Hand-over after my visit to a builder of CNC lathes and mills.

They need a permanent-magnet DC servo motor for their feed axes, 6,000 a year. Their cabinets and DC drives stay, so the motor must suit both.

**Duty**
- 5.9 N m continuous at 2,000 rpm on 150 V DC; 27 N m peak for up to 5 s, where the drive gives 41 A.
- A 2 kg pulley and 700 N belt pull, 31 mm in front of the mounting face. Bearings to last 20,000 h at full speed.
- Any attitude, 40 °C air, no fan. Oil mist and coolant splash: IP54 with everything plugged in.

**Must fit**
- Flange 130 mm square, pilot 110 h7 and 3 mm high, four M8 bolts on a 145 mm circle.
- Shaft end 16 mm, taper 1:10 over 28 mm, 5 mm key, M10 x 1.25 thread, tip 58 mm from the mounting face.
- Power by G3/4 conduit. Signals by their 17-pin plug (MS shell 20-29).
- Signals: 7 V per 1,000 rpm for the drive; 2,000 pulses a turn with an index for the controller, on 5 V; a contact that opens on lasting overheating.

**Room and mass**
- At most 340 mm behind the mounting face, 80 mm to each side of the shaft's axis and below it, 120 mm above, without the customer's conduit and plug.
- At most 20 kg, so that one fitter can lift it.

**Service**
- Wearing contacts must be changed from outside, with the motor on its machine.

**Cost**
- Works cost at most €450. They buy on price and won't pay for a smaller motor.

We have machining, grinding, a press shop, a winding room and a paint line. Around us are foundries for iron and light alloys, forges, moulders of plastics and rubber, sheet-metal and laser shops, heat treaters, platers, and the usual catalogue suppliers.

# The design

**What the duty means in current and bearing load**

At 2,000 rpm (209 rad/s), 5.9 N m is 1.24 kW. The 41 A limit fixes the torque constant: 27 / 41 = 0.66 N m/A. Continuous duty then takes 5.9 / 0.66 = 8.9 A, plus a little for friction.

The pulley's weight adds 20 N to the belt's 700 N. The bearings' centres lie 6 and 221 mm behind the mounting face, so the front one carries 720 x 252 / 215 = 844 N, and about 30 N of rotor weight.

**Ferrite, four poles and a long core**

Rare-earth magnets would shorten the motor. The buyer won't pay for that, and 340 mm leaves room, so the magnets are ferrite: two 70 mm segments a pole, 12 mm thick. They overhang the 120 mm core by 10 mm at each end to gather more flux. The armature is 84.8 mm across in an 86 mm bore, a gap of 0.6 mm.

I estimate 2.4 mWb a pole when warm. Half of it returns each way through the steel yoke: 1.2 mWb / (7 x 140 mm) = 1.2 T in a 7 mm wall. Two poles would double that flux and need 14 mm. The 170 mm tube would grow from 3.4 to 7.3 kg and take the motor past 20 kg. Four poles win.

**Winding to the drive's 41 A**

The core has 21 slots, each with three coils of seven turns: 21 x 3 x 7 x 2 = 882 conductors. A wave winding puts them in two paths, so the constant is 4 x 882 x 0.0024 / (2π x 2) = 0.67 N m/A; I work with 0.66. A lap winding has four paths, and would give half that and need twice the current. The core is skewed by one slot against cogging.

The 63 commutator bars see 150 / (63 / 4) = 9.5 V between neighbours on average. Warm resistance is an estimated 1.2 ohm, so copper loses 9² x 1.2 = 97 W. The winding wire, slot paper and end insulators are class F.

At 6,000 motors the core takes 1.44 million laminations a year, which pays for a progressive die. Their bonding varnish makes the stack one block, which is pressed against a collar of the shaft.

**Carbons that come out at the corners**

Four carbons of 6 x 12 mm run on a 65 mm commutator. Two share each polarity: 9 / 2 / 0.72 = 6.25 A/cm². Brush arms on an inner ring would be cheaper, but changing them means opening the motor. Each carbon therefore slides in a brass guide inside an insulating phenolic sleeve, under a screw cap.

The caps reach 78.2 mm from the axis. On the flat sides they would stand 11 mm proud of the 135 mm body; on the diagonals they stay inside its corners. The poles lie on the same diagonals, which puts the brushes on neutral. The springs press with 0.10 N/mm x 21.5 mm = 2.2 N when new, and 1.4 N after 8 mm of wear.

**A frame that can be trimmed**

Two brackets clamp the yoke between them. Screws into the yoke's ends won't do, as its wall is 4 mm at the registers. Four M5 tie bolts pass outside it instead. Until they clamp, the yoke can turn 4° each way, as far as a pin in a curved slot allows, to set equal speed in both directions.

Friction must then hold the magnets' reaction: 27 N m / (0.12 x 0.06 m) = 3.8 kN. Four bolts at 3 kN give 12 kN.

The front bracket is sand-cast iron. An aluminium seat of 47 mm would open by about 0.03 mm more than the bearing over 60 K. The rear bracket carries less load and much detail, so it is gravity die-cast aluminium with fins. Its bosses are thick and hold threads, which would risk pores in pressure die casting.

**Shaft and bearings**

A 6204 at the front, rated at 12.8 kN, lasts (12,800 / 874)³ = 3,140 million turns, or 26,000 h. A slimmer 6004, at 9.4 kN, would reach about 10,000 h. The 6204 locates the shaft; a 6203 at the rear floats against a wave washer.

The shaft is C45, hardened under the seal and ground. Even if the 11.2 mm circle left beside the keyway's thin end took all 27 N m, its shear stress would be 16 x 27,000 / (π x 11.2³) = 98 MPa, against about 200 MPa at yield. The belt bends the 19 mm circlip groove with 32 x 720 x 29.8 / (π x 19³) = 32 MPa; a notch factor of 3 makes that 96 MPa, against about 250 MPa in fatigue.

**Two signals on one line**

A belt-driven encoder beside the body would stand at least 67 + 40 = 107 mm from the axis, against 80. Both signal sources therefore sit behind the rear bearing.

The drive wants a plain voltage, so a small four-pole generator is clamped on the shaft: 4 x 2,700 conductors x 0.079 mWb x 1,000 / (60 x 2) = 7.1 V at 1,000 rpm. Behind it, a flexible coupling drives a bought, sealed encoder on its own bearings. A bare disc and reading head would cost less but need aligning in clean air at every repair. A pressure die-cast housing holds the encoder and the plug's receptacle.

**Power, wires and oil**

A straight outlet would lead the conduit out sideways, so a bought 45° elbow turns it backward. On its thread the elbow is also turned up by 45°, to clear the way out of the upper carbon on that side. If it lay level, the conduit's axis would pass 24 mm from the carbon's; now it passes at 28 mm. Beside a fitting 36 mm across that leaves 10 mm instead of 6, and the carbon's end plate needs 8. The terminal box is split on a 23° slant. This leaves about 34 mm of wall for the elbow, and drops the opposite side below the terminals, so that a hand gets at them from there.

Two 2.5 mm² leads run through a grommet to the upper guides, and two links go on to the lower ones. Their ETFE insulation stands 150 °C. The signal wires end in two keyed plugs under the rear cover.

A lip seal with its open side outward keeps oil from creeping in along the shaft. O-rings or nitrile gaskets close the other joints, except round the brush sleeves, which rely on their press fit and on varnish in the threads of their set screws.

A thermostat on the rear bracket opens at 95 °C. It is too slow for a stall, where 41² x 1.2 = 2 kW heats 1.4 kg of copper by about 20 K in 5 s. The drive must end the peak.

**Building and opening it**

The front bearing and its retainer go into the bracket, then the armature, shim and circlip. The yoke with its magnets follows, then the rear bracket with its brush gear, and the tie bolts. Seal, carbons, generator, housing, encoder and terminal box come last. The yoke is trimmed on the test bench before the bolts are drawn tight.

**Check against the brief**

- 5.9 N m continuous: to be tested. I estimate a winding rise of 90 K: 130 °C in air of 40 °C without a fan, against 155 °C for class F.
- 2,000 rpm on 150 V: missed, by 15% when cold. It takes 138 V of back-EMF, 11 V in the winding and about 2 V at the brushes, so a warm motor runs about 15 rpm short. Cold ferrite is stronger: expect about 1,700 rpm at first, or 175 V for full speed. This is the price of ferrite. Six turns a coil instead of seven would raise the speed, but leave a peak of 0.66 x 6 / 7 x 41 = 23 N m. So I ask the buyer: may a cold axis run at 1,700 rpm, or can the drive give 175 V?
- 27 N m at 41 A: just missed at the hottest, with about 26 N m by estimate. At 0.66 N m/A the motor gives its 27 N m. More turns or flux would cost speed, so I also ask whether 26 N m will do on a hot axis.
- Bearing life: met for fatigue, 26,000 h against 20,000 h. The grease's life isn't shown: the rear bearing sits in a bracket at an estimated 88 °C, and its grease must be chosen for that.
- Any attitude: met for the shaft, which the front bearing holds both ways. Oil standing on the seal is to be tested.
- Flange, shaft end, conduit and plug: met. 130 mm square, pilot 110 x 3 mm, holes on 145 mm; 16 mm end, 1:10 over 28 mm, 5 mm key, M10 x 1.25, tip at 58 mm; G3/4; shell 20-29. The pilot's drawing must add the h7.
- Speed and position signals: met for position, 2,000 lines with index on 5 V. The 7.1 V against 7 V rests on an estimated flux, so it must be measured and the generator's magnets trimmed to suit.
- Overheating contact: to be tested. It opens at 95 °C, and its seat already reaches an estimated 88 °C at rated load, so the heat run must settle the opening point.
- Room: met. 309 mm of 340 behind the face over the cover's screws, 69 mm of 80 to the side at the elbow, 67.5 mm of 80 below, 107.5 mm of 120 above.
- Mass: met, at an estimated 17.5 kg of 20.
- IP54: to be tested.
- Carbons from outside: met at three holders. The upper one on the conduit's side is to be tested with the buyer's fitting: if that is wider than 36 mm, it may have to be undone first. Missed at the generator's two carbons, which lie inside the feedback housing: its wall needs a sealed screw plug over each, and the generator's brush ring a small capped holder for each, with the signal wire fixed to the holder instead of the carbon. Both have to be worked out. The carbon is 5.7 mm across its corners and the ring only 5.4 mm thick. The wall has less than 4 mm for a plug's thread and seal, and the housing's screws lie on the same diagonals.
- €450: not costed. Ferrite magnets serve it, but every piece must be priced before release.
- 6,000 a year: the dies and moulds are chosen for it.

The model below has neither plugs nor capped holders for the generator's carbons. I won't release it until these are drawn and the buyer has answered on speed and peak torque.

design.py (build123d, millimetres) builds the pieces and their assembly, and ends with product, the parts list, where each made piece names the folder of its shop programs. Its other words: bodies: what moves as one, the first standing still; joins: how the copies of a body hold; joints: a tree, each at 0 in the pose drawn; cables: drawn only; order: each copy with the way it comes from, and how far; show: about six seconds of the product at work; stands: false if it is held, hung or bolted down; mounted: what a wall, door or bench holds; part_of: the larger machine; yearly: how many are made in a year; spec: the ratings, loads, sizes and flows of such a product; drives: what moves each axis; tools: tool points with their payload. Part 1 of 3:

FILE: design.py
"""Permanent-magnet DC servo motor, 130 mm flange, with tachogenerator and optical encoder.

Round pieces are drawn in the motor's frame: Z runs backward from the flange face, Y is up.
Brush gear is drawn along its own Z, outward from the motor's axis.
"""

import functools
import math

from build123d import *


# ---- Fits, threads and sheet
SLIP, REGISTER_SLIP = 0.04, 0.08  # comes off a spigot; the brackets' in the yoke are H7/f7
PRESS, LIGHT_PRESS = 0.04, 0.02  # go onto a pressed seat; those that carry torque are keyed, or knurled and drawn plain
SNUG = 0.01  # under a bearing's inner ring: k5 journals
BOND = 0.05  # an epoxy joint's thickness
LEAD_IN, SMALL_LEAD_IN = 0.5, 0.3
CLIP_PLAY = 0.1  # a circlip's groove is this much wider
DRAFT = 1  # degrees
PITCH = {3: 0.5, 4: 0.7, 5: 0.8}
CLEAR = {3: 3.4, 4: 4.5, 5: 5.5}
PAN_HEAD = {3: (5.6, 2.4), 4: (8, 3.1)}  # ISO 7045: diameter, height
BUTTON_HEAD, SUNK_HEAD = (5.7, 1.65), 8.96  # ISO 7380 M3: diameter, height; ISO 10642 M4: diameter
SPRING_WASHER = {3: (6.2, 0.8), 4: (7.6, 0.9)}  # split or toothed, pressed flat: diameter, height
WASHER = (4.3, 9, 0.8)  # ISO 7089 M4
GASKET_T, GASKET_GAP = 1, WASHER[2]  # free and squeezed
CORD, CORD_GAP, CORD_ROOM = 1.5, 1.2, 2  # O-rings: free, squeezed, and the width of their room
DIAGONALS = (45, 135, 225, 315)

FLANGE, FLANGE_T, FLANGE_CORNER_D = 130, 10, 165
MOUNT_PCD, MOUNT_HOLE = 145, 9
PILOT_D, PILOT_H, PILOT_BORE = 110, 3, 103
WEB_Z = 0.5
BOSS_D, BOSS_H, NOSE_D, NOSE_H = 55, 6, 40, 13
SEAL = (20, 30, 7)  # shaft, bore, width; its open side faces outward, toward the machine's oil
FRONT_BEARING = (20, 47, 14, 28.6, 7.9)  # 6204: bore, outside, width, inner ring, ball
RACE_DEPTH, RACE_PLAY = 1.1, 0.03
FRONT_BEARING_Z, FRONT_BACK = -1, 14
FRONT_BEARING_END = FRONT_BEARING_Z + FRONT_BEARING[2]
FRONT_RELIEF_D, FRONT_RELIEF = 41, 1  # clears the inner ring and the shield
RETAINER_T, RETAINER_BORE, RETAINER_D, RETAINER_PLAY, RETAINER_R = 4, 41, 75, 0.3, 30
RETAINER_NIP = 0.2  # the outer ring, 13.88 to 14 wide, always stands proud of the retainer's recess
RETAINER_FLOOR, RETAINER_BACK = FRONT_BEARING_END - RETAINER_NIP, FRONT_BEARING_END + RETAINER_T
RETAINER_ANGLES = (90, 210, 330)
RETAINER_TAP, RETAINER_DRILL = 7.5, 9

# ---- Yoke, tie bolts and field
YOKE_D, YOKE_END = 124, 180
YOKE_BORE, MAGNET_STOP_D, REGISTER_D, SPIGOT, YOKE_RING = 110, 108, 116, 4, 112
REGISTER = SPIGOT + CORD_GAP
PIN_D, PIN_L, PIN_R, PIN_ANGLE, PIN_DEPTH = 2, 8, 60, 225, 4.5  # brings the poles in line with the brushes
PIN_SLOT, NEUTRAL_TRIM = 2.5, 4  # the yoke turns so many degrees each way to set the neutral, and the tie bolts then clamp it
TIE_PCD, TIE_ANGLES = 133, (30, 150, 210, 330)
TIE_SINK_D, TIE_SINK = 10, 4.5
TIE_LENGTH, TIE_SHANK, TIE_THREAD, TIE_HEAD_D, TIE_HEAD_H, TIE_HEAD_R = 186, 4.48, 18, 8.5, 3.5, 2  # the shank is the M5 rolling blank
TIE_CROSS = (4.4, 1.1, 2.2)  # recess: span, width, depth
TIE_TAP, TIE_DRILL = 12.5, 15.5
MAGNET_BORE, MAGNET_L, MAGNET_ARC = 86, 70, 68
CLIP_T, CLIP_L, CLIP_BEND_R, CLIP_AT, CLIP_TIP = 0.5, 120, 2, 45, 54.97
CLIP_PRELOAD = 4  # degrees that each leg stands wider when free

# ---- Shaft: 16 mm end with taper 1:10, key 5 x 5, M10 x 1.25
TIP_Z, TAPER_Z, TAPER_L, TAPER, END_D = -58, -46, 28, 1 / 10, 16
COLLAR_Z, COLLAR_FILLET, SEAL_LEAD = -14.5, 1, 25
TIP_THREAD, TIP_PITCH, TIP_RELIEF_D, TIP_RELIEF, TIP_CHAMFER = 10, 1.25, 8.2, 2.5, 1
CENTRE_HOLE, REAR_CENTRE_HOLE = 4.5, 2.5
KEY, KEY_L, KEY_Z, KEY_FLOOR = 5, 16, -31, 4.3
HUB_KEY_Z, HUB_KEY_FLOOR, HUB_KEYWAY, HUB_KEYWAY_W = 205, 8, 13.3, 5.06  # clocks the commutator, whose keyway is D10
SHOULDER_D, CORE_STOP_D, CORE_SEAT, NECK_D, COMMUTATOR_SEAT = 27, 32, 25, 24.5, 22
FRONT_CIRCLIP = (19, 1.2, 4, 2.6, 2, 4, 3.6)  # DIN 471: groove, thickness, lug, back, hole, lug width, gap
SHIM = (20, 28, 0.3)  # DIN 988, chosen in steps of 0.05 so that the inner ring has no end play
CIRCLIP_Z = FRONT_BEARING_Z - SHIM[2] - FRONT_CIRCLIP[1]
CIRCLIP_GROOVE = (CIRCLIP_Z, CIRCLIP_Z + FRONT_CIRCLIP[1] + CLIP_PLAY)

# ---- Armature: 21 slots skewed by one, wave winding, 63 bars
CORE_D, CORE_Z, LAMINATION_T, LAMINATIONS = 84.8, 39.5, 0.5, 240
CORE_L = LAMINATIONS * LAMINATION_T
CORE_END, CORE_MID = CORE_Z + CORE_L, CORE_Z + CORE_L / 2
MAGNET_Z = CORE_MID - MAGNET_L
SLOTS, TOOTH, SLOT_ROOT, SLOT_TOP, SLOT_MOUTH = 21, 3.8, 24, 41, 2.5
SLOT_ANGLE = 360 / SLOTS
SKEW = SLOT_ANGLE / CORE_L  # degrees a millimetre
INSULATOR_T, INSULATOR_BORE, LINER_T, LINER_CUFF, WEDGE_T, SLOT_PLAY = 1, 33, 0.25, 2, 1.5, 0.04
LINER_TOP, LINER_LAP, LAYER_R = SLOT_TOP - WEDGE_T - 2 * SLOT_PLAY, 5, 33  # the separator at LAYER_R gives both layers the same area
COIL_IN, COIL_OUT = SLOT_ROOT + LINER_T + 2 * SLOT_PLAY, LINER_TOP - 2 * (LINER_T + SLOT_PLAY)
WIRE_D, COIL_SPAN, COIL_STRAIGHT, COIL_COLLAR = 1.06, 5, 2.5, 0.4
# With its enamel the wire fills about 60% of each coil side and each end turn; at the rear six of the seven turns close, and the last ends in the leads
FRONT_LEG, FRONT_KNUCKLE, REAR_LEG, REAR_KNUCKLE = 13, 4, 12, 3.5
LOWER_TURNS, UPPER_TURNS, TURN_ARC = (22.5, 30.9), (31.2, 39.4), 16.6  # the end turns' two layers, with tape between them
COIL_FRONT, COIL_REAR = CORE_Z - COIL_STRAIGHT, CORE_END + COIL_STRAIGHT
WINDING_END = COIL_REAR + REAR_LEG + REAR_KNUCKLE
BAND_T, BAND_W, NECK_BAND_W = 1.2, 9, 3
BARS, WAVE_STEP, COMMUTATOR_D, BAR_ROOT, BAR_Z, BAR_END, DOVETAIL = 63, 31, 65, 27, 184, 208.5, 15
RISER_TOP, RISER_END, RISER_SLOT = 35.5, 187.5, 1.1
RISER_FLOOR = RISER_TOP - 2 * WIRE_D
BAR_ANGLE, COIL_NOSE = 360 / BARS, COIL_SPAN * SLOT_ANGLE / 2
# A coil's two bars lie evenly about its axis at mid-core, where the skew is nil: brushes on the poles' centre lines are on neutral
FIRST_BAR = COIL_NOSE - WAVE_STEP * BAR_ANGLE / 2
KEY_ANGLE = FIRST_BAR  # both keyways lie in line with the first bar
MICA_T, UNDERCUT = 0.7, 0.8
HUB_D, HUB_Z, HUB_END, HUB_RELIEF, BUSH_D = 62, 179.5, 212, 0.5, 38  # the hub ends 3 short of the rear bearing's boss

# ---- Rear bracket
OCTAGON, CORNER_R, PLATE_T, PLATE_EDGE = 135, 78.5, 5, 2.4
AXIS_H = OCTAGON / 2
BODY_D, REAR_END = 121, 229
FIN_T, FIN_END, FIN_AT = 4, 220, (-12.5, 0, 12.5)
OUTER_FIN_AT, OUTER_FIN_END, FIN_ROOT, ROOT_R = 24, 216, 10, 1.5
FINNED_SIDES = (0, 180, 270)
BRUSH_Z, BRUSH_BOSS, BRUSH_BOSS_END = 200, 37, 218
TIE_BOSS_D, TIE_BOSS_END = 11.5, 204
TIE_WEB, TIE_WEB_AT = (10, 9.5), (55.5, 29)  # fills a slit that a die can't form
PAD_W, PAD_END = 52, 222
SET_SCREW_R, SET_SCREW_L = 66.5, 6
DOG_D, DOG_L = 2.5, 1.25  # ISO 4028 M4
ROOM_D, BACK_WALL = 110, 4.5
REAR_BEARING, REAR_BEARING_Z = (17, 40, 12, 24.4, 6.7), 215  # 6203
WAVE, WAVE_NIP = (39.6, 33.2, 0.5, 1.9), 0.2  # outside, inside, sheet, working height; 3 high when free
REAR_SEAT_END = REAR_BEARING_Z + REAR_BEARING[2] + WAVE[3]
REAR_HUB_D, LIP_BORE, LIP_END = 49, 30, 231.5
RING_D, RING_END = 76, 234  # centres the feedback housing outside and the tacho field inside
WIRE_HOLE, WIRE_HOLE_R, WIRE_BUSH = 4.5, 34.5, (3, 5.8, 1, 11)  # the bush: bore, collar, its thickness, length
THERMOSTAT_X, THERMOSTAT_Z, THERMOSTAT_PITCH, THERMOSTAT_TAP, THERMOSTAT_DRILL = 42, 220, 24, 5.5, 6.5
INNER_BOSS_Z, FOOT_TAP, FOOT_DRILL = 217, 7.5, 9.5  # blind, as they lie outside the housing's O-ring
CAST_STOCK, PAD_STOCK = 1, 1.8

# ---- Brush gear, by distance from the axis
SLEEVE_D, CAP_D, CAP_TOP, CAP_SLOT = 26, 21, 78.2, (14, 1.4, 2)
SLEEVE_FROM, CAP_ROOM_D = 48, 21.8
SLEEVE_STOP, SLEEVE_NECK_D, HOLDER_THROAT = 57.5, 23.6, 24  # the sleeve's shoulder stops on a step in its bore
SLEEVE_SEAT, SLEEVE_SLIP = 70, 0.1  # only the outer end is tight, so the groove meets the set screw's dog first
GROOVE_W, GROOVE_FLOOR, GROOVE_END = 2.55, 12, 69  # sets the carbon parallel to the bars
GUIDE_D, GUIDE_COLLAR_D, GUIDE_FILLET, GUIDE_FLAT = 20, 22, 0.4, 10.5
GUIDE_FROM, GUIDE_SCREW, GUIDE_FLOOR, GUIDE_TO = 34.5, 41.5, 65, 73
GUIDE_TOP_D, GUIDE_CONE = 18, 3  # the live brass ends inside the cap's O-ring
CAP_THREAD, CAP_PITCH, THREAD_RELIEF, GUIDE_RELIEF_D, CAP_NOSE_D, CAP_CORE_D = 16, 1, 2, 16.3, 14.4, 9
BRUSH, BRUSH_PLAY, BRUSH_PLATE_T = (6, 12, 22), 0.1, 0.6
CAP_FOOT, CAP_UNDER = GUIDE_FLOOR + BRUSH_PLATE_T, GUIDE_TO + CORD_GAP
SPRING = (5, 0.4, 16)  # bore, wire, coils; 0.10 N/mm and 32 long when free: 2.2 N (31 kPa) new, 1.4 N (19 kPa) worn by 8
TACHO_SPRING = (2.8, 0.25, 12)  # 12 long when free, it presses with 0.5 N
LUG_T, LUG_L, LUG_BARREL, LUG_CRIMP = 0.8, 11.5, 4, 5

# ---- Terminal box, from the middle of its pad; it is split on a slant
RIM_SLOPE, RIM_AT = 23, (-1.5, 20.5)
RIM_L, RIM_W, RIM_R, SKIRT_PLAY = 81, 69, 5.5, 0.5
BOX_T, BOX_RIGHT, BOX_LEFT, BOX_SIDE, BOX_FACET = 1.5, 31, 35, 29, 35.5
LID_T, LID_SKIRT, LID_LEFT, LID_RIGHT, LID_SIDE, LID_FACET = 1, 3.8, 36.5, 38, 29.5, 38.5
LID_GASKET_T, LID_STOP, LID_LAND = 1.5, (3, 6, 1), 4.5  # sponge, squeezed by a third down to three steel rings
LID_GAP = LID_STOP[2]
CROWN_R, CROWN_AT = 105, (10, 40)
LID_SCREW, CLINCH = 3, (4.2, 0.9, 6.3, 1.5)  # self-clinching nut: shank and its length, body and its height
LID_SCREWS = ((34, -28), (34, 28), (-43, 0))
EAR_R = 6.5
EAR_RELIEF_D, EAR_RELIEF = 8, 2.5  # in the brush boss under the third screw and its nut, from the pad's height down
OUTLET_H, OUTLET_THREAD, OUTLET_HOLE = 17.5, 20, 20.5  # M20 x 1.5
ELBOW_BEND, ELBOW_ANGLE, ELBOW_RISE, ELBOW_D, ELBOW_BORE, ELBOW_LEG = 13, 45, 45, 22, 15, 13  # it rises to clear the way out of a carbon
ELBOW_HEX, ELBOW_HEX_FROM, ELBOW_HEX_L = 24, -4, 8  # the spanner's flats, along the outer leg
NIPPLE_D, NIPPLE_L = 26.4, 9.5  # G3/4
GROMMET_AT, GROMMET = (0, -8), (12, 9, 16, 2, 14)  # hole, bore, flange, its thickness, sleeve
BLOCK_Y, BLOCK, POLE_X, BLOCK_SCREW_X = 15, (40, 12, 11), 5, 15
BOX_SCREWS, EARTH_AT, LEAD_HOLE, BLOCK_EAR = ((-17, -12), (17, -12)), (-17, 0), 14, 3.5
PAD_TAP, PAD_DRILL, GROMMET_ROOM = 8, 10.5, 17

# ---- Feedback housing
DRUM_D, DRUM_END, NECK_OD, NECK_END, END_FLANGE_D, HOUSING_END = 82, 260, 64, 299, 75, 304
GUSSET_FROM, GUSSET_T, DIE_STOCK = 276, 3, 0.6
COVER_T, COVER_SCREW_R = 2.5, 34.3
COVER_LIP = 2.5
SOCKET_Z, SOCKET_PAD, SOCKET_PAD_T, SOCKET_TOP = 280, 39, 12, 48
SOCKET_FLANGE, SOCKET_FLANGE_T, SOCKET_PITCH, SOCKET_THREAD, SOCKET_RIM, SOCKET_H = 38.1, 2.2, 29.4, 31.75, 29.5, 21.2  # MS3102A, shell 20
SOCKET_BARREL, SOCKET_HOLE, SOCKET_FLOOR, SOCKET_CUPS, SOCKET_NECK_D = 28.6, 32, 23, 12, 35  # the cored hole clears shell 20's rear barrel
SOCKET_TAP, SOCKET_DRILL, SOCKET_PIN = 6, 8, 2.3  # the screws' holes are cored, and blind
FOOT_D, FOOT_T, FOOT_SCREW_R, FOOT_SPOT_D = 102, 4, 46, 9  # spot faces to DIN 974-1 for M4 pan heads
PAD_WEB_D, PAD_WEB_L = 81, 4  # fills a slit between the drum and the receptacle's pad that a die can't form
DRUM_WALL, NECK_BORE, CHANNEL = 2.5, 58, (14, 37)
WEB_FROM, WEB_TO, WEB_BORE = 275, 279, 30

# ---- Tachogenerator: four poles, 15 slots, 7 V at 1000 rpm
TACHO_SEAT, TACHO_THREAD, TACHO_PITCH, TACHO_THREAD_Z, STUB_D, STUB_Z, SHAFT_END = 10, 8, 1, 253, 6, 260, 267.5
TACHO_HUB_D, TACHO_COLLAR_D, TACHO_END = 14, 18, 255.5
TACHO_D, TACHO_Z, TACHO_LAMINATIONS, TACHO_TURNS, TACHO_COAT = 40, 236, 16, 3, 0.25
TACHO_CORE_END = TACHO_Z + TACHO_LAMINATIONS * LAMINATION_T
TACHO_SLOTS, TACHO_SLOT_D, TACHO_SLOT_R, TACHO_MOUTH = 15, 4.6, 16, 1.2
TACHO_COMMUTATOR_D, TACHO_COMMUTATOR_L = 20, 8
FIELD_D, FIELD_BORE, FIELD_END, FIELD_SCREW_R = 62, 50, 249, 28  # the brush ring stands 2 behind the end turns
TACHO_MAGNET_BORE, TACHO_MAGNET_L = 41, 12
ROCKER_BORE, ROCKER_T, ROCKER_PLATE_T = 23, 5.4, 1
TACHO_BRUSH, TACHO_POCKET_END, TACHO_BRUSH_ANGLES = (4, 4, 10), 28, (45, 135)
TACHO_BRUSH_Z = FIELD_END + ROCKER_T - TACHO_BRUSH[1] / 2 - BRUSH_PLAY

# ---- Encoder: a sealed and aligned unit on its own bearings, 2000 lines, A, B and index
COUPLING_D, COUPLING_L, COUPLING_Z = 16, 15.5, 260.5
COUPLING_HUB, COUPLING_RELIEF_D = 5.2, 6.5  # the bore is relieved between the hubs, so the flexures clear both shaft ends
ENCODER_Z, ENCODER_END, ENCODER_D, ENCODER_FLANGE_D, ENCODER_FLANGE_T = 277.5, 299, 40, 44, 2.5
SPINDLE_Z, SPINDLE_L, SPINDLE_COLLAR = 269.5, 22, (12, 3)
LOBE_R, LOBE_W, LOBE_TRIM, LOBE_ANGLES = 24.3, 7.4, 8, (30, 150, 270)  # the flange's three slots let it turn so many degrees each way, to set the index
PLUG_WALL, PLUG_IN, PLUG_H = 0.6, 3.5, 3  # each socket's shroud, how far its plug goes in, and the plug's height
PLUG_Y, PLUG_W, PLUG_L, PLUG_PINS, PLUG_PITCH = 10, 11.3, 6, 8, 1.25  # JST GH, on the encoder's back
LINK_Y, LINK_W, LINK_L, LINK_PINS, LINK_PITCH = -8, 9, 9, 4, 2  # the plug and socket for tachogenerator and thermostat, beside it

BELOW = (Align.CENTER, Align.CENTER, Align.MAX)
ABOVE = (Align.CENTER, Align.CENTER, Align.MIN)


# ---- Sketch and feature helpers
def sin(angle):
    return math.sin(math.radians(angle))


def cos(angle):
    return math.cos(math.radians(angle))


def tan(angle):
    return math.tan(math.radians(angle))


def polar(r, angle):
    return r * cos(angle), r * sin(angle)


def outline(corners, plane=Plane.XY):
    """A closed figure; a corner (x, y, radius) is rounded."""
    if sum(a[0] * b[1] - b[0] * a[1] for a, b in zip(corners, [*corners[1:], corners[0]])) < 0:
        corners = corners[::-1]
    with BuildSketch(plane) as figure:
        Polygon(*[c[:2] for c in corners], align=None)
        for x, y, radius in (c for c in corners if len(c) == 3):
            fillet(figure.vertices().sort_by_distance((x, y, 0))[0], radius)
    return figure.sketch


def mirrored(half):
    """The corners of a figure that is symmetric about X, from those of its upper half."""
    return [*half, *[(c[0], -c[1], *c[2:]) for c in reversed(half)]]


def turned(corners):
    """The solid that a half section (radius, z) gives about Z."""
    with BuildPart() as solid:
        revolve(outline(corners, Plane.XZ), Axis.Z)
    return solid.part


def ring(bore, outside, z0, z1):
    return turned([(bore / 2, z0), (outside / 2, z0), (outside / 2, z1), (bore / 2, z1)])


def tapped(size, thread, depth):
    """The room of a blind tapped hole that runs down from z = 0."""
    core = (size - PITCH[size]) / 2
    return turned([(0, 0), (size / 2, 0), (size / 2, -thread), (core, -thread), (core, -depth), (0, -depth - core * tan(20))])


def drilled(d, depth):
    """The room of a blind hole that runs down from z = 0."""
    return turned([(0, 0), (d / 2, 0), (d / 2, -depth), (0, -depth - d / 2 * tan(20))])


def spots(r, angles, z=0, flip=False):
    """Places on a circle, with X outward; flip turns their Z forward."""
    return [Rot(0, 0, a) * Pos(r, 0, z) * Rot(180 * flip, 0, 0) for a in angles]


def radial(angle, z, r=0):
    """The frame whose Z points out from the axis and whose Y points backward."""
    return Plane((*polar(r, angle), z), x_dir=(-sin(angle), cos(angle), 0), z_dir=(cos(angle), sin(angle), 0)).location


def on_pad(x, y):
    """A place of the terminal box's floor plan, on the rear bracket's pad."""
    return radial(90, BRUSH_Z, AXIS_H) * Pos(x, y)


# ---- Frame
def front_contour():
    """The front bracket's cast face, from the nose out to the pilot."""
    return [(NOSE_D / 2, -NOSE_H), (NOSE_D / 2 + 0.5, -BOSS_H, 2), (BOSS_D / 2, -BOSS_H, 1.5), (BOSS_D / 2 + 0.5, WEB_Z, 3), (PILOT_BORE / 2 - 0.5, WEB_Z, 1.5), (PILOT_BORE / 2, -PILOT_H)]


def flange_outline():
    with BuildSketch() as flange:
        Rectangle(FLANGE, FLANGE)
        Circle(FLANGE_CORNER_D / 2, mode=Mode.INTERSECT)
        fillet(flange.vertices(), 3)
    return flange.sketch


def front_pilot():
    return [(PILOT_D / 2 - LEAD_IN, -PILOT_H), (PILOT_D / 2, LEAD_IN - PILOT_H), (PILOT_D / 2, 0)]


def front_spigot():
    spigot = (REGISTER_D - REGISTER_SLIP) / 2
    return [(spigot - LEAD_IN, FRONT_BACK), (spigot, FRONT_BACK - LEAD_IN), (spigot, FLANGE_T)]


def front_bores():
    """From the back: the retainer's recess, the bearing's seat, the relief for its inner ring, and the start of the seal's bore."""
    recess, seat, relief, c = (RETAINER_D + RETAINER_PLAY) / 2, FRONT_BEARING[1] / 2, FRONT_RELIEF_D / 2, LEAD_IN
    return [(recess + SMALL_LEAD_IN, FRONT_BACK), (recess, FRONT_BACK - SMALL_LEAD_IN), (recess, RETAINER_FLOOR), (seat + c, RETAINER_FLOOR), (seat, RETAINER_FLOOR - c), (seat, FRONT_BEARING_Z),
            (relief, FRONT_BEARING_Z), (relief, FRONT_BEARING_Z - FRONT_RELIEF), (SEAL[1] / 2, FRONT_BEARING_Z - FRONT_RELIEF)]


def make_front_bracket():
    seal = SEAL[1] / 2
    with BuildPart() as bracket:
        extrude(flange_outline(), FLANGE_T, taper=DRAFT)
        Cylinder(PILOT_D / 2 - 1, FLANGE_T, align=ABOVE, mode=Mode.SUBTRACT)
        add(turned([(seal, LEAD_IN - NOSE_H), (seal + LEAD_IN, -NOSE_H), *front_contour(), *front_pilot(), *front_spigot()[::-1], *front_bores()]))
        with Locations(spots(MOUNT_PCD / 2, DIAGONALS)):
            Hole(MOUNT_HOLE / 2)
        with Locations(spots(TIE_PCD / 2, TIE_ANGLES, flip=True)):
            CounterBoreHole(CLEAR[5] / 2, TIE_SINK_D / 2, TIE_SINK)
        with Locations(spots(RETAINER_R, RETAINER_ANGLES, RETAINER_FLOOR)):
            add(tapped(4, RETAINER_TAP, RETAINER_DRILL), mode=Mode.SUBTRACT)
    return bracket.part


def make_yoke():
    outside, register, bore, stop, c = YOKE_D / 2, REGISTER_D / 2, YOKE_BORE / 2, MAGNET_STOP_D / 2, LEAD_IN
    end = [(register, REGISTER), (register, c), (register + c, 0), (outside - c, 0), (outside, c)]
    inside = [(bore, YOKE_END - REGISTER), (bore, MAGNET_Z), (stop, MAGNET_Z), (stop, FLANGE_T + REGISTER)]
    with BuildPart() as yoke:
        revolve(outline([*[(r, FLANGE_T + z) for r, z in end], *[(r, YOKE_END - z) for r, z in reversed(end)], *inside], Plane.XZ), Axis.Z)
        with BuildSketch(Plane.XY.offset(YOKE_END)):
            with BuildLine(mode=Mode.PRIVATE):
                trim = CenterArc((0, 0), PIN_R, PIN_ANGLE - NEUTRAL_TRIM, 2 * NEUTRAL_TRIM)
            SlotArc(trim, PIN_SLOT)
        extrude(amount=-PIN_DEPTH, dir=(0, 0, 1), mode=Mode.SUBTRACT)
    return yoke.part


def make_spring_pin():
    with BuildPart() as pin:
        add(ring(PIN_D - 0.8, PIN_D, 0, PIN_L))
        chamfer(pin.edges().filter_by(GeomType.CIRCLE).group_by(SortBy.RADIUS)[-1], 0.2)
        Box(PIN_D, 0.2, PIN_L, align=(Align.MIN, Align.CENTER, Align.MIN), mode=Mode.SUBTRACT)
    return pin.part


def make_tie_bolt():
    span, width, depth = TIE_CROSS
    with BuildPart() as bolt:
        add(turned([(0, TIE_HEAD_H), (TIE_HEAD_D / 2, TIE_HEAD_H, TIE_HEAD_R), (TIE_HEAD_D / 2, 0), (TIE_SHANK / 2, 0), (TIE_SHANK / 2, TIE_THREAD - TIE_LENGTH),
                    (2.5, TIE_THREAD - TIE_LENGTH), (2.5, LEAD_IN - TIE_LENGTH), (2.5 - LEAD_IN, -TIE_LENGTH), (0, -TIE_LENGTH)]))
        with BuildSketch(Plane.XY.offset(TIE_HEAD_H)):
            Rectangle(span, width)
            Rectangle(width, span)
        extrude(amount=-depth, mode=Mode.SUBTRACT)
    return bolt.part


def rib(y, end):
    """A fin along +X at height y, from the bracket's front face to end."""
    with BuildPart() as fin:
        with BuildSketch(Plane.XY.offset(YOKE_END - CAST_STOCK)):
            with Locations((AXIS_H - FIN_ROOT, y)):
                Rectangle(2 * FIN_ROOT, FIN_T + 0.6)
        extrude(amount=end - YOKE_END + CAST_STOCK, taper=DRAFT)
        fillet(fin.edges().filter_by(Axis.Y).group_by(Axis.Z)[-1].sort_by(Axis.X)[-1], 3)
        fillet(fin.edges().filter_by(lambda e: e.center().Z > YOKE_END and e.center().X > AXIS_H - 2 * FIN_ROOT + 2 and abs(e.center().Y - y) > 0.5), 1.2)
    return fin.part


def brush_boss(side):
    """The boss round a brush holder, along Z; its rear corner next to the side fins is fully rounded."""
    half, front, rear = BRUSH_BOSS / 2, YOKE_END - CAST_STOCK - BRUSH_Z, BRUSH_BOSS_END - BRUSH_Z
    narrow = half - (rear - front) * tan(DRAFT)
    with BuildPart() as boss:
        extrude(outline([(-half, front), (half, front), (narrow, rear, 17 if side > 0 else 4), (-narrow, rear, 4 if side > 0 else 17)], Plane.XY.offset(ROOM_D / 2 - 5)), 40)
        split(bisect_by=Plane((0, front, CORNER_R), z_dir=(0, sin(DRAFT), cos(DRAFT))), keep=Keep.BOTTOM)
        fillet(boss.faces().sort_by(Axis.Z)[-1].edges().filter_by(lambda e: e.center().Y > front + 1), 1.5)
    return boss.part


@functools.cache
def rear_room():
    """The room that the die's core leaves, round the bearing hub and the bosses."""
    s, nose, wall, seat = CAST_STOCK, YOKE_END - SPIGOT - CAST_STOCK, REAR_END - BACK_WALL, REAR_BEARING[1] / 2 - CAST_STOCK
    with BuildPart() as room:
        add(turned([(0, nose), (ROOM_D / 2, nose), (ROOM_D / 2 - 1.4, wall, 2), (REAR_HUB_D / 2 + 0.6, wall, ROOT_R), (REAR_HUB_D / 2, REAR_BEARING_Z, 1),
                    (seat + 0.2, REAR_BEARING_Z), (seat - 0.4, REAR_SEAT_END - s, 0.8), (LIP_BORE / 2 + 0.2, REAR_SEAT_END - s), (LIP_BORE / 2, LIP_END + s), (0, LIP_END + s)]))
        with Locations(spots(FOOT_SCREW_R, DIAGONALS, INNER_BOSS_Z)):
            Cone(4.4, 5, wall + 2 - INNER_BOSS_Z, align=ABOVE, mode=Mode.SUBTRACT)
        with BuildSketch(Plane.XY.offset(THERMOSTAT_Z)):
            with Locations((THERMOSTAT_X, 0)):
                Circle(9)
                SlotCenterToCenter(THERMOSTAT_PITCH, 9, rotation=90)
        extrude(amount=BACK_WALL + 4, taper=-4, mode=Mode.SUBTRACT)
    return room.part


def holder_cores():
    """The four tapered slides that core the brush holders' bores."""
    tip = HOLDER_THROAT / 2 - 1.5 * CAST_STOCK
    pin = turned([(0, 0), (tip, 0), (tip + CORNER_R * tan(2 * DRAFT), CORNER_R), (0, CORNER_R)])
    return [radial(a, BRUSH_Z, SLEEVE_FROM) * pin - rear_room() for a in DIAGONALS]


def on_drum(features, sink=0):
    """The rear bracket's drum, less sink, with features whose roots are blended into it."""
    front = YOKE_END - CAST_STOCK
    drum = turned([(0, front), (BODY_D / 2 - sink, front), (BODY_D / 2 - sink - 0.9, REAR_END + CAST_STOCK, 3), (0, REAR_END + CAST_STOCK)])
    with BuildPart() as blended:
        add([drum, *features])
        fillet([e for e in new_edges(drum, *features, combined=blended.part) if e.center().Z > front + 0.1], ROOT_R)
    return blended.part


@functools.cache
def rear_casting():
    """The rear bracket as it leaves the die, with stock on the faces that are machined."""
    s, front, nose = CAST_STOCK, YOKE_END - CAST_STOCK, YOKE_END - SPIGOT - CAST_STOCK
    flat = CORNER_R * math.sqrt(2) - AXIS_H
    octagon = [(x * cos(a) - y * sin(a), x * sin(a) + y * cos(a), 3) for a in (0, 90, 180, 270) for x, y in ((AXIS_H, -flat), (AXIS_H, flat))]
    notch_in, notch_out = FIN_AT[-1] + FIN_T / 2, OUTER_FIN_AT - FIN_T / 2
    fins = [Rot(0, 0, a) * rib(y, end) for a in FINNED_SIDES for y, end in (*[(y, FIN_END) for y in FIN_AT], (-OUTER_FIN_AT, OUTER_FIN_END), (OUTER_FIN_AT, OUTER_FIN_END))]
    bosses = [radial(a, BRUSH_Z) * brush_boss(1 if a in DIAGONALS[1::2] else -1) for a in DIAGONALS]
    with BuildPart() as casting:
        with BuildSketch(Plane.XY.offset(front)):  # front plate, notched beside the outer fins
            add(outline(octagon))
            with Locations(spots(AXIS_H, FINNED_SIDES)):
                with Locations((0, (notch_in + notch_out) / 2), (0, -(notch_in + notch_out) / 2)):
                    RectangleRounded(2 * FIN_ROOT, notch_out - notch_in, 2, mode=Mode.SUBTRACT)
        extrude(amount=PLATE_T + s, taper=DRAFT)
        add(on_drum(fins))
        add(on_drum(bosses, 0.1))
        with Locations(spots(TIE_PCD / 2, TIE_ANGLES, front)):
            Cone(TIE_BOSS_D / 2, TIE_BOSS_D / 2 - 0.5, TIE_BOSS_END - front, align=ABOVE)
        with BuildSketch(Plane.XY.offset(front)):  # webs from the tie bosses to the outer fins
            with GridLocations(2 * TIE_WEB_AT[0], 2 * TIE_WEB_AT[1], 2, 2):
                Rectangle(*TIE_WEB)
        extrude(amount=TIE_BOSS_END - front, taper=DRAFT)
        with BuildPart(mode=Mode.INTERSECT) as envelope:
            extrude(outline(octagon, Plane.XY.offset(front)), REAR_END + s - front, taper=DRAFT)
            fillet(envelope.edges().group_by(Axis.Z)[0], PLATE_EDGE)
        with BuildSketch(Plane.XY.offset(front)):  # the terminal box's pad
            with Locations((0, AXIS_H + PAD_STOCK)):
                RectangleRounded(PAD_W, AXIS_H - SLEEVE_FROM + 4, 2, align=(Align.CENTER, Align.MAX))
        extrude(amount=PAD_END - front, taper=DRAFT)
        add(turned([(0, nose), (REGISTER_D / 2 + s, nose), (REGISTER_D / 2 + s + 0.1, front), (0, front)]))
        add(turned([(RING_D / 2 + s + 0.2, REAR_END + s), (RING_D / 2 + s, RING_END + s), (FIELD_D / 2 - s, RING_END + s), (FIELD_D / 2 - s - 0.2, LIP_END + s), (0, LIP_END + s), (0, REAR_END + s)]))
        add(rear_room(), mode=Mode.SUBTRACT)
        add(holder_cores(), mode=Mode.SUBTRACT)
    return casting.part


def rear_spigot():
    spigot, nose = (REGISTER_D - REGISTER_SLIP) / 2, YOKE_END - SPIGOT
    return [(spigot - LEAD_IN, nose), (spigot, nose + LEAD_IN), (spigot, YOKE_END)]


def rear_seat():
    seat = REAR_BEARING[1] / 2
    return [(seat + LEAD_IN, REAR_BEARING_Z), (seat, REAR_BEARING_Z + LEAD_IN), (seat, REAR_SEAT_END)]


def rear_ring():
    centring = (RING_D - SLIP) / 2
    return [(centring - LEAD_IN, RING_END), (centring, RING_END - LEAD_IN), (centring, REAR_END)]


def pad_screws():
    return [*BOX_SCREWS, EARTH_AT, (-BLOCK_SCREW_X, BLOCK_Y), (BLOCK_SCREW_X, BLOCK_Y)]


def ear_relief():
    """The middle of the relief's floor, plumb under the third lid screw's nut."""
    nut = (LEVEL.inverse() * Pos(*LID_SCREWS[2], -BOX_T)).position
    return on_pad(nut.X, nut.Y) * Pos(0, 0, -EAR_RELIEF)


def thermostat_screws():
    return [Pos(THERMOSTAT_X, y, THERMOSTAT_Z) * Rot(180, 0, 0) for y in (-THERMOSTAT_PITCH / 2, THERMOSTAT_PITCH / 2)]


def make_rear_bracket():
    nose, far = YOKE_END - SPIGOT, OCTAGON
    with BuildPart() as bracket:
        add(rear_casting())
        add(turned([(0, nose - 2), (0, nose), *rear_spigot(), (far, YOKE_END), (far, nose - 2)]), mode=Mode.SUBTRACT)
        add(turned([(0, REAR_BEARING_Z), *rear_seat(), (0, REAR_SEAT_END)]), mode=Mode.SUBTRACT)
        add(turned([(0, RING_END + 2), (0, LIP_END), (FIELD_D / 2, LIP_END), (FIELD_D / 2, RING_END), *rear_ring(), (far, REAR_END), (far, RING_END + 2)]), mode=Mode.SUBTRACT)
        with Locations(on_pad(0, 0)):
            Box(2 * PAD_W, 2 * PAD_W, 5, align=ABOVE, mode=Mode.SUBTRACT)
        with Locations(ear_relief()):
            Cylinder(EAR_RELIEF_D / 2, EAR_RELIEF, align=ABOVE, mode=Mode.SUBTRACT)
        with Locations([radial(a, BRUSH_Z, SLEEVE_FROM) for a in DIAGONALS]):
            Cylinder(HOLDER_THROAT / 2, CORNER_R, align=ABOVE, mode=Mode.SUBTRACT)
            with Locations((0, 0, SLEEVE_STOP - SLEEVE_FROM)):
                Cylinder(SLEEVE_D / 2, CORNER_R, align=ABOVE, mode=Mode.SUBTRACT)
        with Locations(spots(SET_SCREW_R, DIAGONALS, YOKE_END)):
            Cylinder(2, BRUSH_Z - YOKE_END, align=ABOVE, mode=Mode.SUBTRACT)  # M4
        with Locations(spots(TIE_PCD / 2, TIE_ANGLES, YOKE_END, flip=True)):
            add(tapped(5, TIE_TAP, TIE_DRILL), mode=Mode.SUBTRACT)
        with Locations(spots(PIN_R, [PIN_ANGLE], YOKE_END, flip=True)):
            add(drilled(PIN_D, PIN_DEPTH), mode=Mode.SUBTRACT)
        with Locations(on_pad(*GROMMET_AT)):
            CounterBoreHole(LEAD_HOLE / 2, GROMMET_ROOM / 2, GROMMET[3], AXIS_H - SLEEVE_FROM)
        with Locations([on_pad(*at) for at in pad_screws()]):
            add(tapped(4, PAD_TAP, PAD_DRILL), mode=Mode.SUBTRACT)
        with Locations(spots(FOOT_SCREW_R, DIAGONALS, REAR_END)):
            add(tapped(4, FOOT_TAP, FOOT_DRILL), mode=Mode.SUBTRACT)
        with Locations(spots(FIELD_SCREW_R, (0, 180), LIP_END)):
            Hole(1.5, LIP_END - REAR_END + BACK_WALL + 1)  # M3
        with Locations(thermostat_screws()):
            add(tapped(3, THERMOSTAT_TAP, THERMOSTAT_DRILL), mode=Mode.SUBTRACT)
        with Locations((0, WIRE_HOLE_R, RING_END)):
            Hole(WIRE_HOLE / 2, RING_END - INNER_BOSS_Z)
    return bracket.part


# ---- Terminal box and lid, drawn square to their rim; Z = 0 is the top of the box's rim
LEVEL = Rot(0, RIM_SLOPE, 0) * Pos(-RIM_AT[0], 0, -RIM_AT[1])  # the pad's frame, seen from the rim


def wall(point, normal, inset, level=True):
    """The plane of a wall, moved in by inset; level: given from the pad, else from the rim."""
    plane = Plane(point, z_dir=normal).offset(-inset)
    return Plane(LEVEL * plane.location) if level else plane


def rim_outline(grow=0):
    with BuildSketch() as rim:
        RectangleRounded(RIM_L + 2 * grow, RIM_W + 2 * grow, RIM_R + grow)
        with Locations(LID_SCREWS[2]):
            Circle(EAR_R + grow)
        fillet(rim.vertices().filter_by(lambda v: abs(v.Y) < 2 * EAR_R), 4 - grow)
    return rim.sketch


def root_edges(solid, z):
    """The edges where a tub or dome meets its flat at height z."""
    return solid.faces().filter_by(Plane.XY).filter_by(lambda f: abs(f.center().Z - z) < 1e-3)[0].inner_wires()[0].edges()


def box_form(inset):
    """The box's outside (inset 0) or inside (inset BOX_T), under a slab: the shapes of die and punch."""
    rim_top = RIM_AT[1] + (BOX_RIGHT - RIM_AT[0]) * tan(RIM_SLOPE)
    with BuildPart() as form:
        with Locations((0, 0, 2)):
            Box(150, 150, 60, align=BELOW)
        sides = [wall((BOX_RIGHT, 0, 0), (1, 0, 0), inset), wall((-BOX_LEFT, 0, 0), (-cos(3), 0, -sin(3)), inset, level=False)]
        for s in (-1, 1):
            sides.append(wall((0, s * BOX_SIDE, 0), (0, s * cos(2), -sin(2)), inset, level=False))
            sides.append(wall((*polar(BOX_FACET, s * 45), rim_top - 4), (*polar(cos(6), s * 45), sin(6)), inset))  # clears a lid screw
        floor = wall((0, 0, GASKET_GAP), (0, 0, -1), inset)
        for plane in (*sides, floor):
            split(bisect_by=plane, keep=Keep.BOTTOM)
        flats = [form.faces().sort_by(Axis.Z)[-1], form.faces().filter_by(floor)[0]]
        fillet([e for e in form.edges() if not any(e in f.edges() for f in flats)], 5.5 - inset)
        fillet(form.faces().filter_by(floor)[0].edges(), 3.6 - inset)
        with Locations((0, 0, inset - BOX_T)):
            Box(130, 130, 10, align=ABOVE)
        fillet(root_edges(form.part, inset - BOX_T), 1.5 + inset)
    return form.part


def floor_holes():
    return [(GROMMET_AT, GROMMET[0]), *[(at, CLEAR[4]) for at in pad_screws()]]


OUTLET = LEVEL * Plane((BOX_RIGHT, 0, OUTLET_H), x_dir=(0, 1, 0), z_dir=(1, 0, 0)).location


def make_terminal_box():
    with BuildPart() as box:
        add(box_form(0))
        extrude(rim_outline(), -60, mode=Mode.INTERSECT)
        add(box_form(BOX_T), mode=Mode.SUBTRACT)
        for at, d in floor_holes():
            with Locations(LEVEL * Pos(*at, GASKET_GAP)):
                Cylinder(d / 2, 4 * BOX_T, mode=Mode.SUBTRACT)
        with Locations(OUTLET):
            Cylinder(OUTLET_HOLE / 2, 4 * BOX_T, mode=Mode.SUBTRACT)
        with Locations(LID_SCREWS):
            Cylinder(CLINCH[0] / 2, 3 * BOX_T, mode=Mode.SUBTRACT)
    return box.part


def lid_form(inset):
    """The lid's outside (inset 0) or inside (inset LID_T), solid down past its skirt: the shapes of die and punch."""
    top = LID_GAP + LID_T - inset
    with BuildPart() as dome:
        with Locations(LEVEL * Pos(CROWN_AT[0], 0, CROWN_AT[1] - CROWN_R) * Rot(90, 0, -90)):
            Cylinder(CROWN_R - inset, 150)
        sides = [wall((-LID_LEFT, 0, 0), (-cos(29), 0, sin(29)), inset, level=False), wall((LID_RIGHT, 0, 0), (cos(45), 0, sin(45)), inset, level=False)]
        for s in (-1, 1):
            sides.append(wall((0, s * LID_SIDE, 0), (0, s * cos(5), sin(5)), inset, level=False))
            sides.append(wall((*polar(LID_FACET, s * 45), 0), (*polar(cos(20), s * 45), sin(20)), inset, level=False))  # clears a screw
        for plane in (*sides, Plane((0, 0, -16), z_dir=(0, 0, -1))):
            split(bisect_by=plane, keep=Keep.BOTTOM)
        flats = [dome.faces().sort_by(Axis.Z)[0], dome.faces().filter_by(GeomType.CYLINDER)[0]]
        fillet([e for e in dome.edges() if not any(e in f.edges() for f in flats)], 7 - inset)
        fillet(dome.faces().sort_by(SortBy.AREA).filter_by(GeomType.CYLINDER)[-1].edges(), 6 - inset)
        split(bisect_by=Plane.XY.offset(top - 0.5))
    with BuildPart() as form:
        extrude(rim_outline(SKIRT_PLAY + LID_T - inset).moved(Pos(0, 0, top)), -10)
        fillet(form.edges().group_by(Axis.Z)[-1], 2 - inset)
        add(dome.part)
        fillet(root_edges(form.part, top), 1.2 + inset)
    return form.part


def make_lid():
    with BuildPart() as lid:
        add(lid_form(0))
        split(bisect_by=Plane.XY.offset(LID_GAP + LID_T - LID_SKIRT))
        add(lid_form(LID_T), mode=Mode.SUBTRACT)
        with Locations(LID_SCREWS):
            Cylinder(CLEAR[LID_SCREW] / 2, 2 * (LID_GAP + LID_T), mode=Mode.SUBTRACT)
    return lid.part


ELBOW_TURN = Pos(0, 0, ELBOW_BEND) * Rot(0, 0, ELBOW_RISE) * Rot(0, ELBOW_ANGLE, 0)


def make_outlet_elbow():
    with BuildPart() as elbow:
        with BuildLine(mode=Mode.PRIVATE) as way:
            FilletPolyline((0, 0, 3), (0, 0, ELBOW_BEND), (ELBOW_TURN * Pos(0, 0, ELBOW_LEG)).position, radius=ELBOW_D / 2 + 1)
        with BuildSketch(Plane(ELBOW_TURN).offset(ELBOW_HEX_FROM)):
            RegularPolygon(ELBOW_HEX / 2, 6, major_radius=False, rotation=30)
            fillet(vertices(), 1.5)
        extrude(amount=ELBOW_HEX_L)
        for d, mode in ((ELBOW_D, Mode.ADD), (ELBOW_BORE, Mode.SUBTRACT)):
            with BuildSketch(Plane.XY.offset(3)):
                Circle(d / 2)
            sweep(path=way.line, mode=mode)
        add(turned([(ELBOW_BORE / 2, -7), (OUTLET_THREAD / 2, -7), (OUTLET_THREAD / 2, CORD_GAP), (OUTLET_THREAD / 2 + CORD_ROOM, CORD_GAP), (OUTLET_THREAD / 2 + CORD_ROOM, 0),
                    (13.8, 0), (13.8, 2, 0.6), (12.8, 2), (12.8, 6, 1.5), (ELBOW_BORE / 2, 6)]))
    return elbow.part


def make_outlet_nipple():
    crests = 7
    step = NIPPLE_L / crests
    thread = [(NIPPLE_D / 2 - 0.8 * (k % 2 == 0), k * step / 2) for k in range(2 * crests + 1)]
    with BuildPart() as nipple:
        revolve(outline([(ELBOW_BORE / 2, 0), *thread, (ELBOW_D / 2 - 1, NIPPLE_L), (ELBOW_BORE / 2, NIPPLE_L - 3)], Plane.XZ), Axis.Z)
    return nipple.part


# ---- Feedback housing
SOCKET = radial(90, SOCKET_Z, SOCKET_TOP)
SOCKET_SCREWS = [(x * SOCKET_PITCH / 2, y * SOCKET_PITCH / 2) for x in (-1, 1) for y in (-1, 1)]


@functools.cache
def housing_outside():
    """The feedback housing's cast outside, parted at X = 0, with stock on its machined faces."""
    s, foot, neck, rim = DIE_STOCK, REAR_END + FOOT_T, NECK_OD / 2, END_FLANGE_D / 2
    with BuildPart() as outside:
        add(turned([(0, REAR_END - s), (FOOT_D / 2, REAR_END - s), (FOOT_D / 2, foot + 0.1, 1), (DRUM_D / 2, foot + 0.7, 0.8), (DRUM_D / 2, DRUM_END - 0.2, 2), (neck, DRUM_END + 0.6, 2),
                    (neck, NECK_END - 0.4, 1.5), (rim, NECK_END, 0.8), (rim, HOUSING_END + s), (0, HOUSING_END + s)]))
        with BuildPart() as pad:
            with BuildSketch(Plane.YZ):
                with Locations((SOCKET_TOP - SOCKET_PAD_T, SOCKET_Z)):
                    Rectangle(SOCKET_PAD_T + s, SOCKET_PAD + 0.4, align=(Align.MIN, Align.CENTER))
            extrude(amount=SOCKET_PAD / 2, both=True, taper=DRAFT)
            fillet(pad.edges().filter_by(lambda e: abs(e.center().X) > SOCKET_PAD / 2 - 0.1 and abs(e.center().Z - SOCKET_Z) > SOCKET_PAD / 3), 3)
        with BuildPart():  # the web from the drum to the pad
            with BuildSketch(Plane.YZ):
                with Locations((SOCKET_TOP - SOCKET_PAD_T, DRUM_END)):
                    Rectangle(SOCKET_PAD_T, PAD_WEB_L, align=(Align.MIN, Align.CENTER))
            extrude(amount=SOCKET_PAD / 2, both=True, taper=DRAFT)
            Cylinder(PAD_WEB_D / 2, HOUSING_END, align=ABOVE, mode=Mode.INTERSECT)
        with Locations(radial(90, SOCKET_Z, SOCKET_FLOOR)):
            Cylinder(SOCKET_NECK_D / 2, SOCKET_TOP - SOCKET_FLOOR - 1, align=ABOVE)
        with BuildSketch(Plane.YZ):  # the roof of the wires' channel
            with Locations((SOCKET_FLOOR, DRUM_END - 3)):
                Rectangle(DRUM_D / 2 + 1.5 - SOCKET_FLOOR, SOCKET_Z - DRUM_END, align=Align.MIN)
        extrude(amount=CHANNEL[0] / 2 + 3, both=True, taper=2 * DRAFT)
        with PolarLocations(0, 2):
            with BuildPart(mode=Mode.PRIVATE) as gusset:
                extrude(outline([(neck - 1, GUSSET_FROM - 4), (rim - 1.8, NECK_END + 0.5), (neck - 1, NECK_END + 0.5)], Plane.XZ), GUSSET_T / 2, both=True)
            add(gusset.part)
    return outside.part


def housing_cores():
    """The rooms that the front, rear and top cores leave."""
    s, step = DIE_STOCK, DRUM_END - DRUM_WALL
    with BuildPart() as front:
        add(turned([(0, REAR_END - s), (RING_D / 2 - 0.3, REAR_END - s), (RING_D / 2 - 0.8, step, 1), (NECK_BORE / 2, step, 1), (NECK_BORE / 2 - 0.4, WEB_FROM, 1),
                    (WEB_BORE / 2 - s, WEB_FROM), (WEB_BORE / 2 - s - 0.2, WEB_TO + s), (0, WEB_TO + s)]))
        with BuildSketch(Plane.XY.offset(step - 2)):
            with Locations((0, CHANNEL[1] - 10)):
                RectangleRounded(CHANNEL[0], 19, 3)
        extrude(amount=WEB_FROM - step, taper=1.5)
    rear = turned([(0, WEB_TO + s), (NECK_BORE / 2 - 0.2, WEB_TO + s), (NECK_BORE / 2 + 0.3, HOUSING_END + s), (0, HOUSING_END + s)])
    with BuildPart() as top:
        with Locations(radial(90, SOCKET_Z, SOCKET_FLOOR)):
            Cone(SOCKET_HOLE / 2 - 1.2, SOCKET_HOLE / 2, SOCKET_TOP + s - SOCKET_FLOOR, align=ABOVE)
        with Locations([SOCKET * Pos(*p, s) for p in SOCKET_SCREWS]):
            Cone(SOCKET_PIN / 2 - 0.2, SOCKET_PIN / 2, SOCKET_DRILL, align=BELOW)
    return front.part, rear, top.part

def housing_bores():
    """The turned insides: from the foot, the O-ring's room and the centring bore; from the back, the O-ring's room and the web's face."""
    bore, neck = RING_D / 2, NECK_BORE / 2
    return ([(bore + CORD_ROOM, REAR_END), (bore + CORD_ROOM, REAR_END + CORD_GAP), (bore, REAR_END + CORD_GAP), (bore, RING_END + 1)],
            [(neck + CORD_ROOM, HOUSING_END), (neck + CORD_ROOM, HOUSING_END - CORD_GAP), (neck - 0.4, HOUSING_END - CORD_GAP), (neck - 0.4, WEB_TO)])


def make_feedback_housing():
    (front, rear), far = housing_bores(), FOOT_D
    with BuildPart() as housing:
        add(housing_outside())
        add(housing_cores(), mode=Mode.SUBTRACT)
        add(turned([(0, REAR_END - 2), (far, REAR_END - 2), (far, REAR_END), *front, (0, RING_END + 1)]), mode=Mode.SUBTRACT)
        add(turned([(0, HOUSING_END + 2), (far, HOUSING_END + 2), (far, HOUSING_END), *rear, (WEB_BORE / 2, WEB_TO), (WEB_BORE / 2, WEB_FROM - 1), (0, WEB_FROM - 1)]), mode=Mode.SUBTRACT)
        with Locations(SOCKET):
            Box(2 * SOCKET_PAD, 2 * SOCKET_PAD, 5, align=ABOVE, mode=Mode.SUBTRACT)
            with Locations(SOCKET_SCREWS):
                add(tapped(3, SOCKET_TAP, SOCKET_DRILL), mode=Mode.SUBTRACT)
        with Locations(spots(FOOT_SCREW_R, DIAGONALS, REAR_END + FOOT_T + 1.5)):
            CounterBoreHole(CLEAR[4] / 2, FOOT_SPOT_D / 2, 1.5, 2 * FOOT_T)
        with Locations(spots(COVER_SCREW_R, DIAGONALS, HOUSING_END)):
            Hole(1.5, HOUSING_END - NECK_END + 3)  # M3
        with Locations(spots(LOBE_R, LOBE_ANGLES, WEB_TO)):
            Hole(1.5, WEB_TO - WEB_FROM + 1)  # M3
    return housing.part


def make_feedback_cover():
    rim, lip = END_FLANGE_D / 2, NECK_BORE / 2
    with BuildPart() as cover:
        add(turned([(0, 0.5), (lip - 2, 0.5, 0.8), (lip - 1.8, -COVER_LIP), (lip - 0.1, -COVER_LIP, 0.5), (lip, 0, 0.5), (rim, 0), (rim - 0.1, COVER_T, 0.6), (0, COVER_T)]))
        with Locations(spots(COVER_SCREW_R, DIAGONALS)):
            Cone(CLEAR[3] / 2, CLEAR[3] / 2 + 0.1, COVER_T, align=ABOVE, mode=Mode.SUBTRACT)
    return cover.part


def socket_pins():
    return [(0, 0), *[polar(5, 60 * k) for k in range(6)], *[polar(9.5, 36 * k) for k in range(10)]]


def make_receptacle():
    t, bore = SOCKET_FLANGE_T, 13
    thread = [(SOCKET_THREAD / 2 - 0.7 * (k % 2 == 0), 6 + 0.7 * k) for k in range(17)]
    with BuildPart() as socket:
        with BuildSketch():
            RectangleRounded(SOCKET_FLANGE, SOCKET_FLANGE, 3.5)
            with Locations(SOCKET_SCREWS):
                Circle(1.6, mode=Mode.SUBTRACT)
        extrude(amount=t)
        add(turned([(0, -8), (SOCKET_BARREL / 2, -8), (SOCKET_BARREL / 2, 1), (SOCKET_RIM / 2, 1), (SOCKET_RIM / 2, 6), *thread, (SOCKET_RIM / 2, thread[-1][1]), (SOCKET_RIM / 2, SOCKET_H, 0.5), (bore, SOCKET_H), (bore, 6), (0, 6)]))
        with Locations([(x, y, -SOCKET_CUPS) for x, y in socket_pins()]):
            Cylinder(0.8, SOCKET_CUPS + SOCKET_H - 6, align=ABOVE)
        with Locations((0, -bore, 6)):
            Box(2, 3, SOCKET_H - 8, align=ABOVE)  # key
    return socket.part


def sleeve_outside():
    """From the inner end: the neck, the shoulder, the pilot and the tight seat."""
    neck, pilot, seat, c = SLEEVE_NECK_D / 2, (SLEEVE_D - SLEEVE_SLIP) / 2, (SLEEVE_D + PRESS) / 2, SMALL_LEAD_IN
    return [(neck - c, SLEEVE_FROM), (neck, SLEEVE_FROM + c), (neck, SLEEVE_STOP), (pilot - c, SLEEVE_STOP), (pilot, SLEEVE_STOP + c),
            (pilot, SLEEVE_SEAT - 1), (seat, SLEEVE_SEAT), (seat, CAP_TOP - c), (seat - c, CAP_TOP)]


def sleeve_inside():
    return [(CAP_ROOM_D / 2 + 0.1, CAP_TOP), (CAP_ROOM_D / 2, GUIDE_TO), *guide_outside()[:2:-1]]


def make_brush_sleeve():
    with BuildPart() as sleeve:
        add(turned([*sleeve_outside(), *sleeve_inside()]))
        with BuildSketch(Plane.XZ.offset(GROOVE_FLOOR)):
            with Locations((0, SLEEVE_STOP)):
                SlotOverall(2 * (GROOVE_END - SLEEVE_STOP), GROOVE_W, rotation=90)
        extrude(amount=SLEEVE_D / 2, mode=Mode.SUBTRACT)
    return sleeve.part


def cap_thread():
    """The chamfer that starts the cap's thread."""
    return [(CAP_NOSE_D / 2, CAP_FOOT), (CAP_THREAD / 2, CAP_FOOT + (CAP_THREAD - CAP_NOSE_D) / 2)]


def make_brush_cap():
    relief, floor = CAP_UNDER - THREAD_RELIEF, CAP_UNDER - 1
    with BuildPart() as cap:
        add(turned([(0, floor), (CAP_CORE_D / 2 - 0.2, floor, 1), (CAP_CORE_D / 2, CAP_FOOT), *cap_thread(), (CAP_THREAD / 2, relief), (CAP_NOSE_D / 2, relief),
                    (CAP_NOSE_D / 2, CAP_UNDER), (CAP_D / 2, CAP_UNDER), (CAP_D / 2 - 0.1, CAP_TOP, 0.5), (0, CAP_TOP)]))
        with BuildSketch(Plane.XY.offset(CAP_TOP)):
            Rectangle(*CAP_SLOT[:2])
        extrude(amount=-CAP_SLOT[2], taper=2, mode=Mode.SUBTRACT)
    return cap.part


def make_screw(size, length):
    """A pan head screw with a cross recess, ISO 7045."""
    head, high = PAN_HEAD[size]
    with BuildPart() as screw:
        add(turned([(0, high), (head / 2, high, high * 0.55), (head / 2, 0), (size / 2, 0), (size / 2, 0.12 * size - length), (0.38 * size, -length), (0, -length)]))
        with BuildSketch(Plane.XY.offset(high)):
            Rectangle(size, size / 4)
            Rectangle(size / 4, size)
        extrude(amount=-high / 2, mode=Mode.SUBTRACT)
    return screw.part


def make_button_screw(length):
    """ISO 7380 M3."""
    head, high = BUTTON_HEAD
    with BuildPart() as screw:
        add(turned([(0, high), (1.4, high), (head / 2, 0.6, 0.5), (head / 2, 0), (1.5, 0), (1.5, 0.36 - length), (1.14, -length), (0, -length)]))
        with BuildSketch(Plane.XY.offset(high)):
            RegularPolygon(1, 6, major_radius=False)
        extrude(amount=-1, mode=Mode.SUBTRACT)
    return screw.part


def make_sunk_screw(length):
    """ISO 10642 M4; the top of its head is at Z = 0."""
    with BuildPart() as screw:
        add(turned([(0, 0), (SUNK_HEAD / 2, 0), (2, 2 - SUNK_HEAD / 2), (2, 0.5 - length), (1.5, -length), (0, -length)]))
        with BuildSketch():
            RegularPolygon(1.25, 6, major_radius=False)
        extrude(amount=-1.5, mode=Mode.SUBTRACT)
    return screw.part


def make_sems(size, length):
    """A pan head screw with a captive spring washer, whose lower face is at Z = 0."""
    outside, high = SPRING_WASHER[size]
    with BuildPart() as sems:
        Cylinder(outside / 2, high, align=ABOVE)
        with Locations((0, 0, high)):
            add(make_screw(size, length))
    return sems.part


def shaft_sections(stock=0):
    """The shaft's steps (radius, z) from the threaded tip to the encoder stub, with stock on those that are ground."""
    c, tip, end = LEAD_IN, TIP_THREAD / 2, END_D / 2
    journal, rear = ((bearing[0] + SNUG) / 2 + stock for bearing in (FRONT_BEARING, REAR_BEARING))
    core, seat, tacho, nut, stub = (CORE_SEAT + LIGHT_PRESS) / 2, (COMMUTATOR_SEAT + LIGHT_PRESS) / 2 + stock, (TACHO_SEAT - SLIP) / 2, TACHO_THREAD / 2, STUB_D / 2
    run_out = TACHO_THREAD_Z - 2 * TACHO_PITCH
    return {
        "tip": [(tip - TIP_CHAMFER, TIP_Z), (tip, TIP_Z + TIP_CHAMFER), (tip, TAPER_Z)],
        "taper": [(end - TAPER_L * TAPER / 2 + stock, TAPER_Z), (end + stock, TAPER_Z + TAPER_L), (end + stock, COLLAR_Z, COLLAR_FILLET)],
        "journal": [(journal - c, COLLAR_Z), (journal, COLLAR_Z + c / tan(SEAL_LEAD)), (journal, FRONT_BEARING_END)],
        "shoulder": [(SHOULDER_D / 2, FRONT_BEARING_END), (SHOULDER_D / 2, RETAINER_BACK), (CORE_STOP_D / 2, RETAINER_BACK + (CORE_STOP_D - SHOULDER_D) / 2), (CORE_STOP_D / 2, CORE_Z)],
        "core seat": [(core, CORE_Z), (core, CORE_END + INSULATOR_T)],
        "neck": [(NECK_D / 2, CORE_END + INSULATOR_T + 4 * c), (NECK_D / 2, HUB_Z)],
        "commutator seat": [(seat, HUB_Z), (seat, REAR_BEARING_Z - c), (seat - c, REAR_BEARING_Z)],
        "rear journal": [(rear, REAR_BEARING_Z), (rear, REAR_END - c), (rear - c, REAR_END)],
        "tacho seat": [(tacho, REAR_END), (tacho, run_out - c), (tacho - c, run_out), (nut, run_out), (nut, STUB_Z - c), (nut - c, STUB_Z)],
        "stub": [(stub, STUB_Z), (stub, SHAFT_END - c), (stub - c, SHAFT_END)],
    }
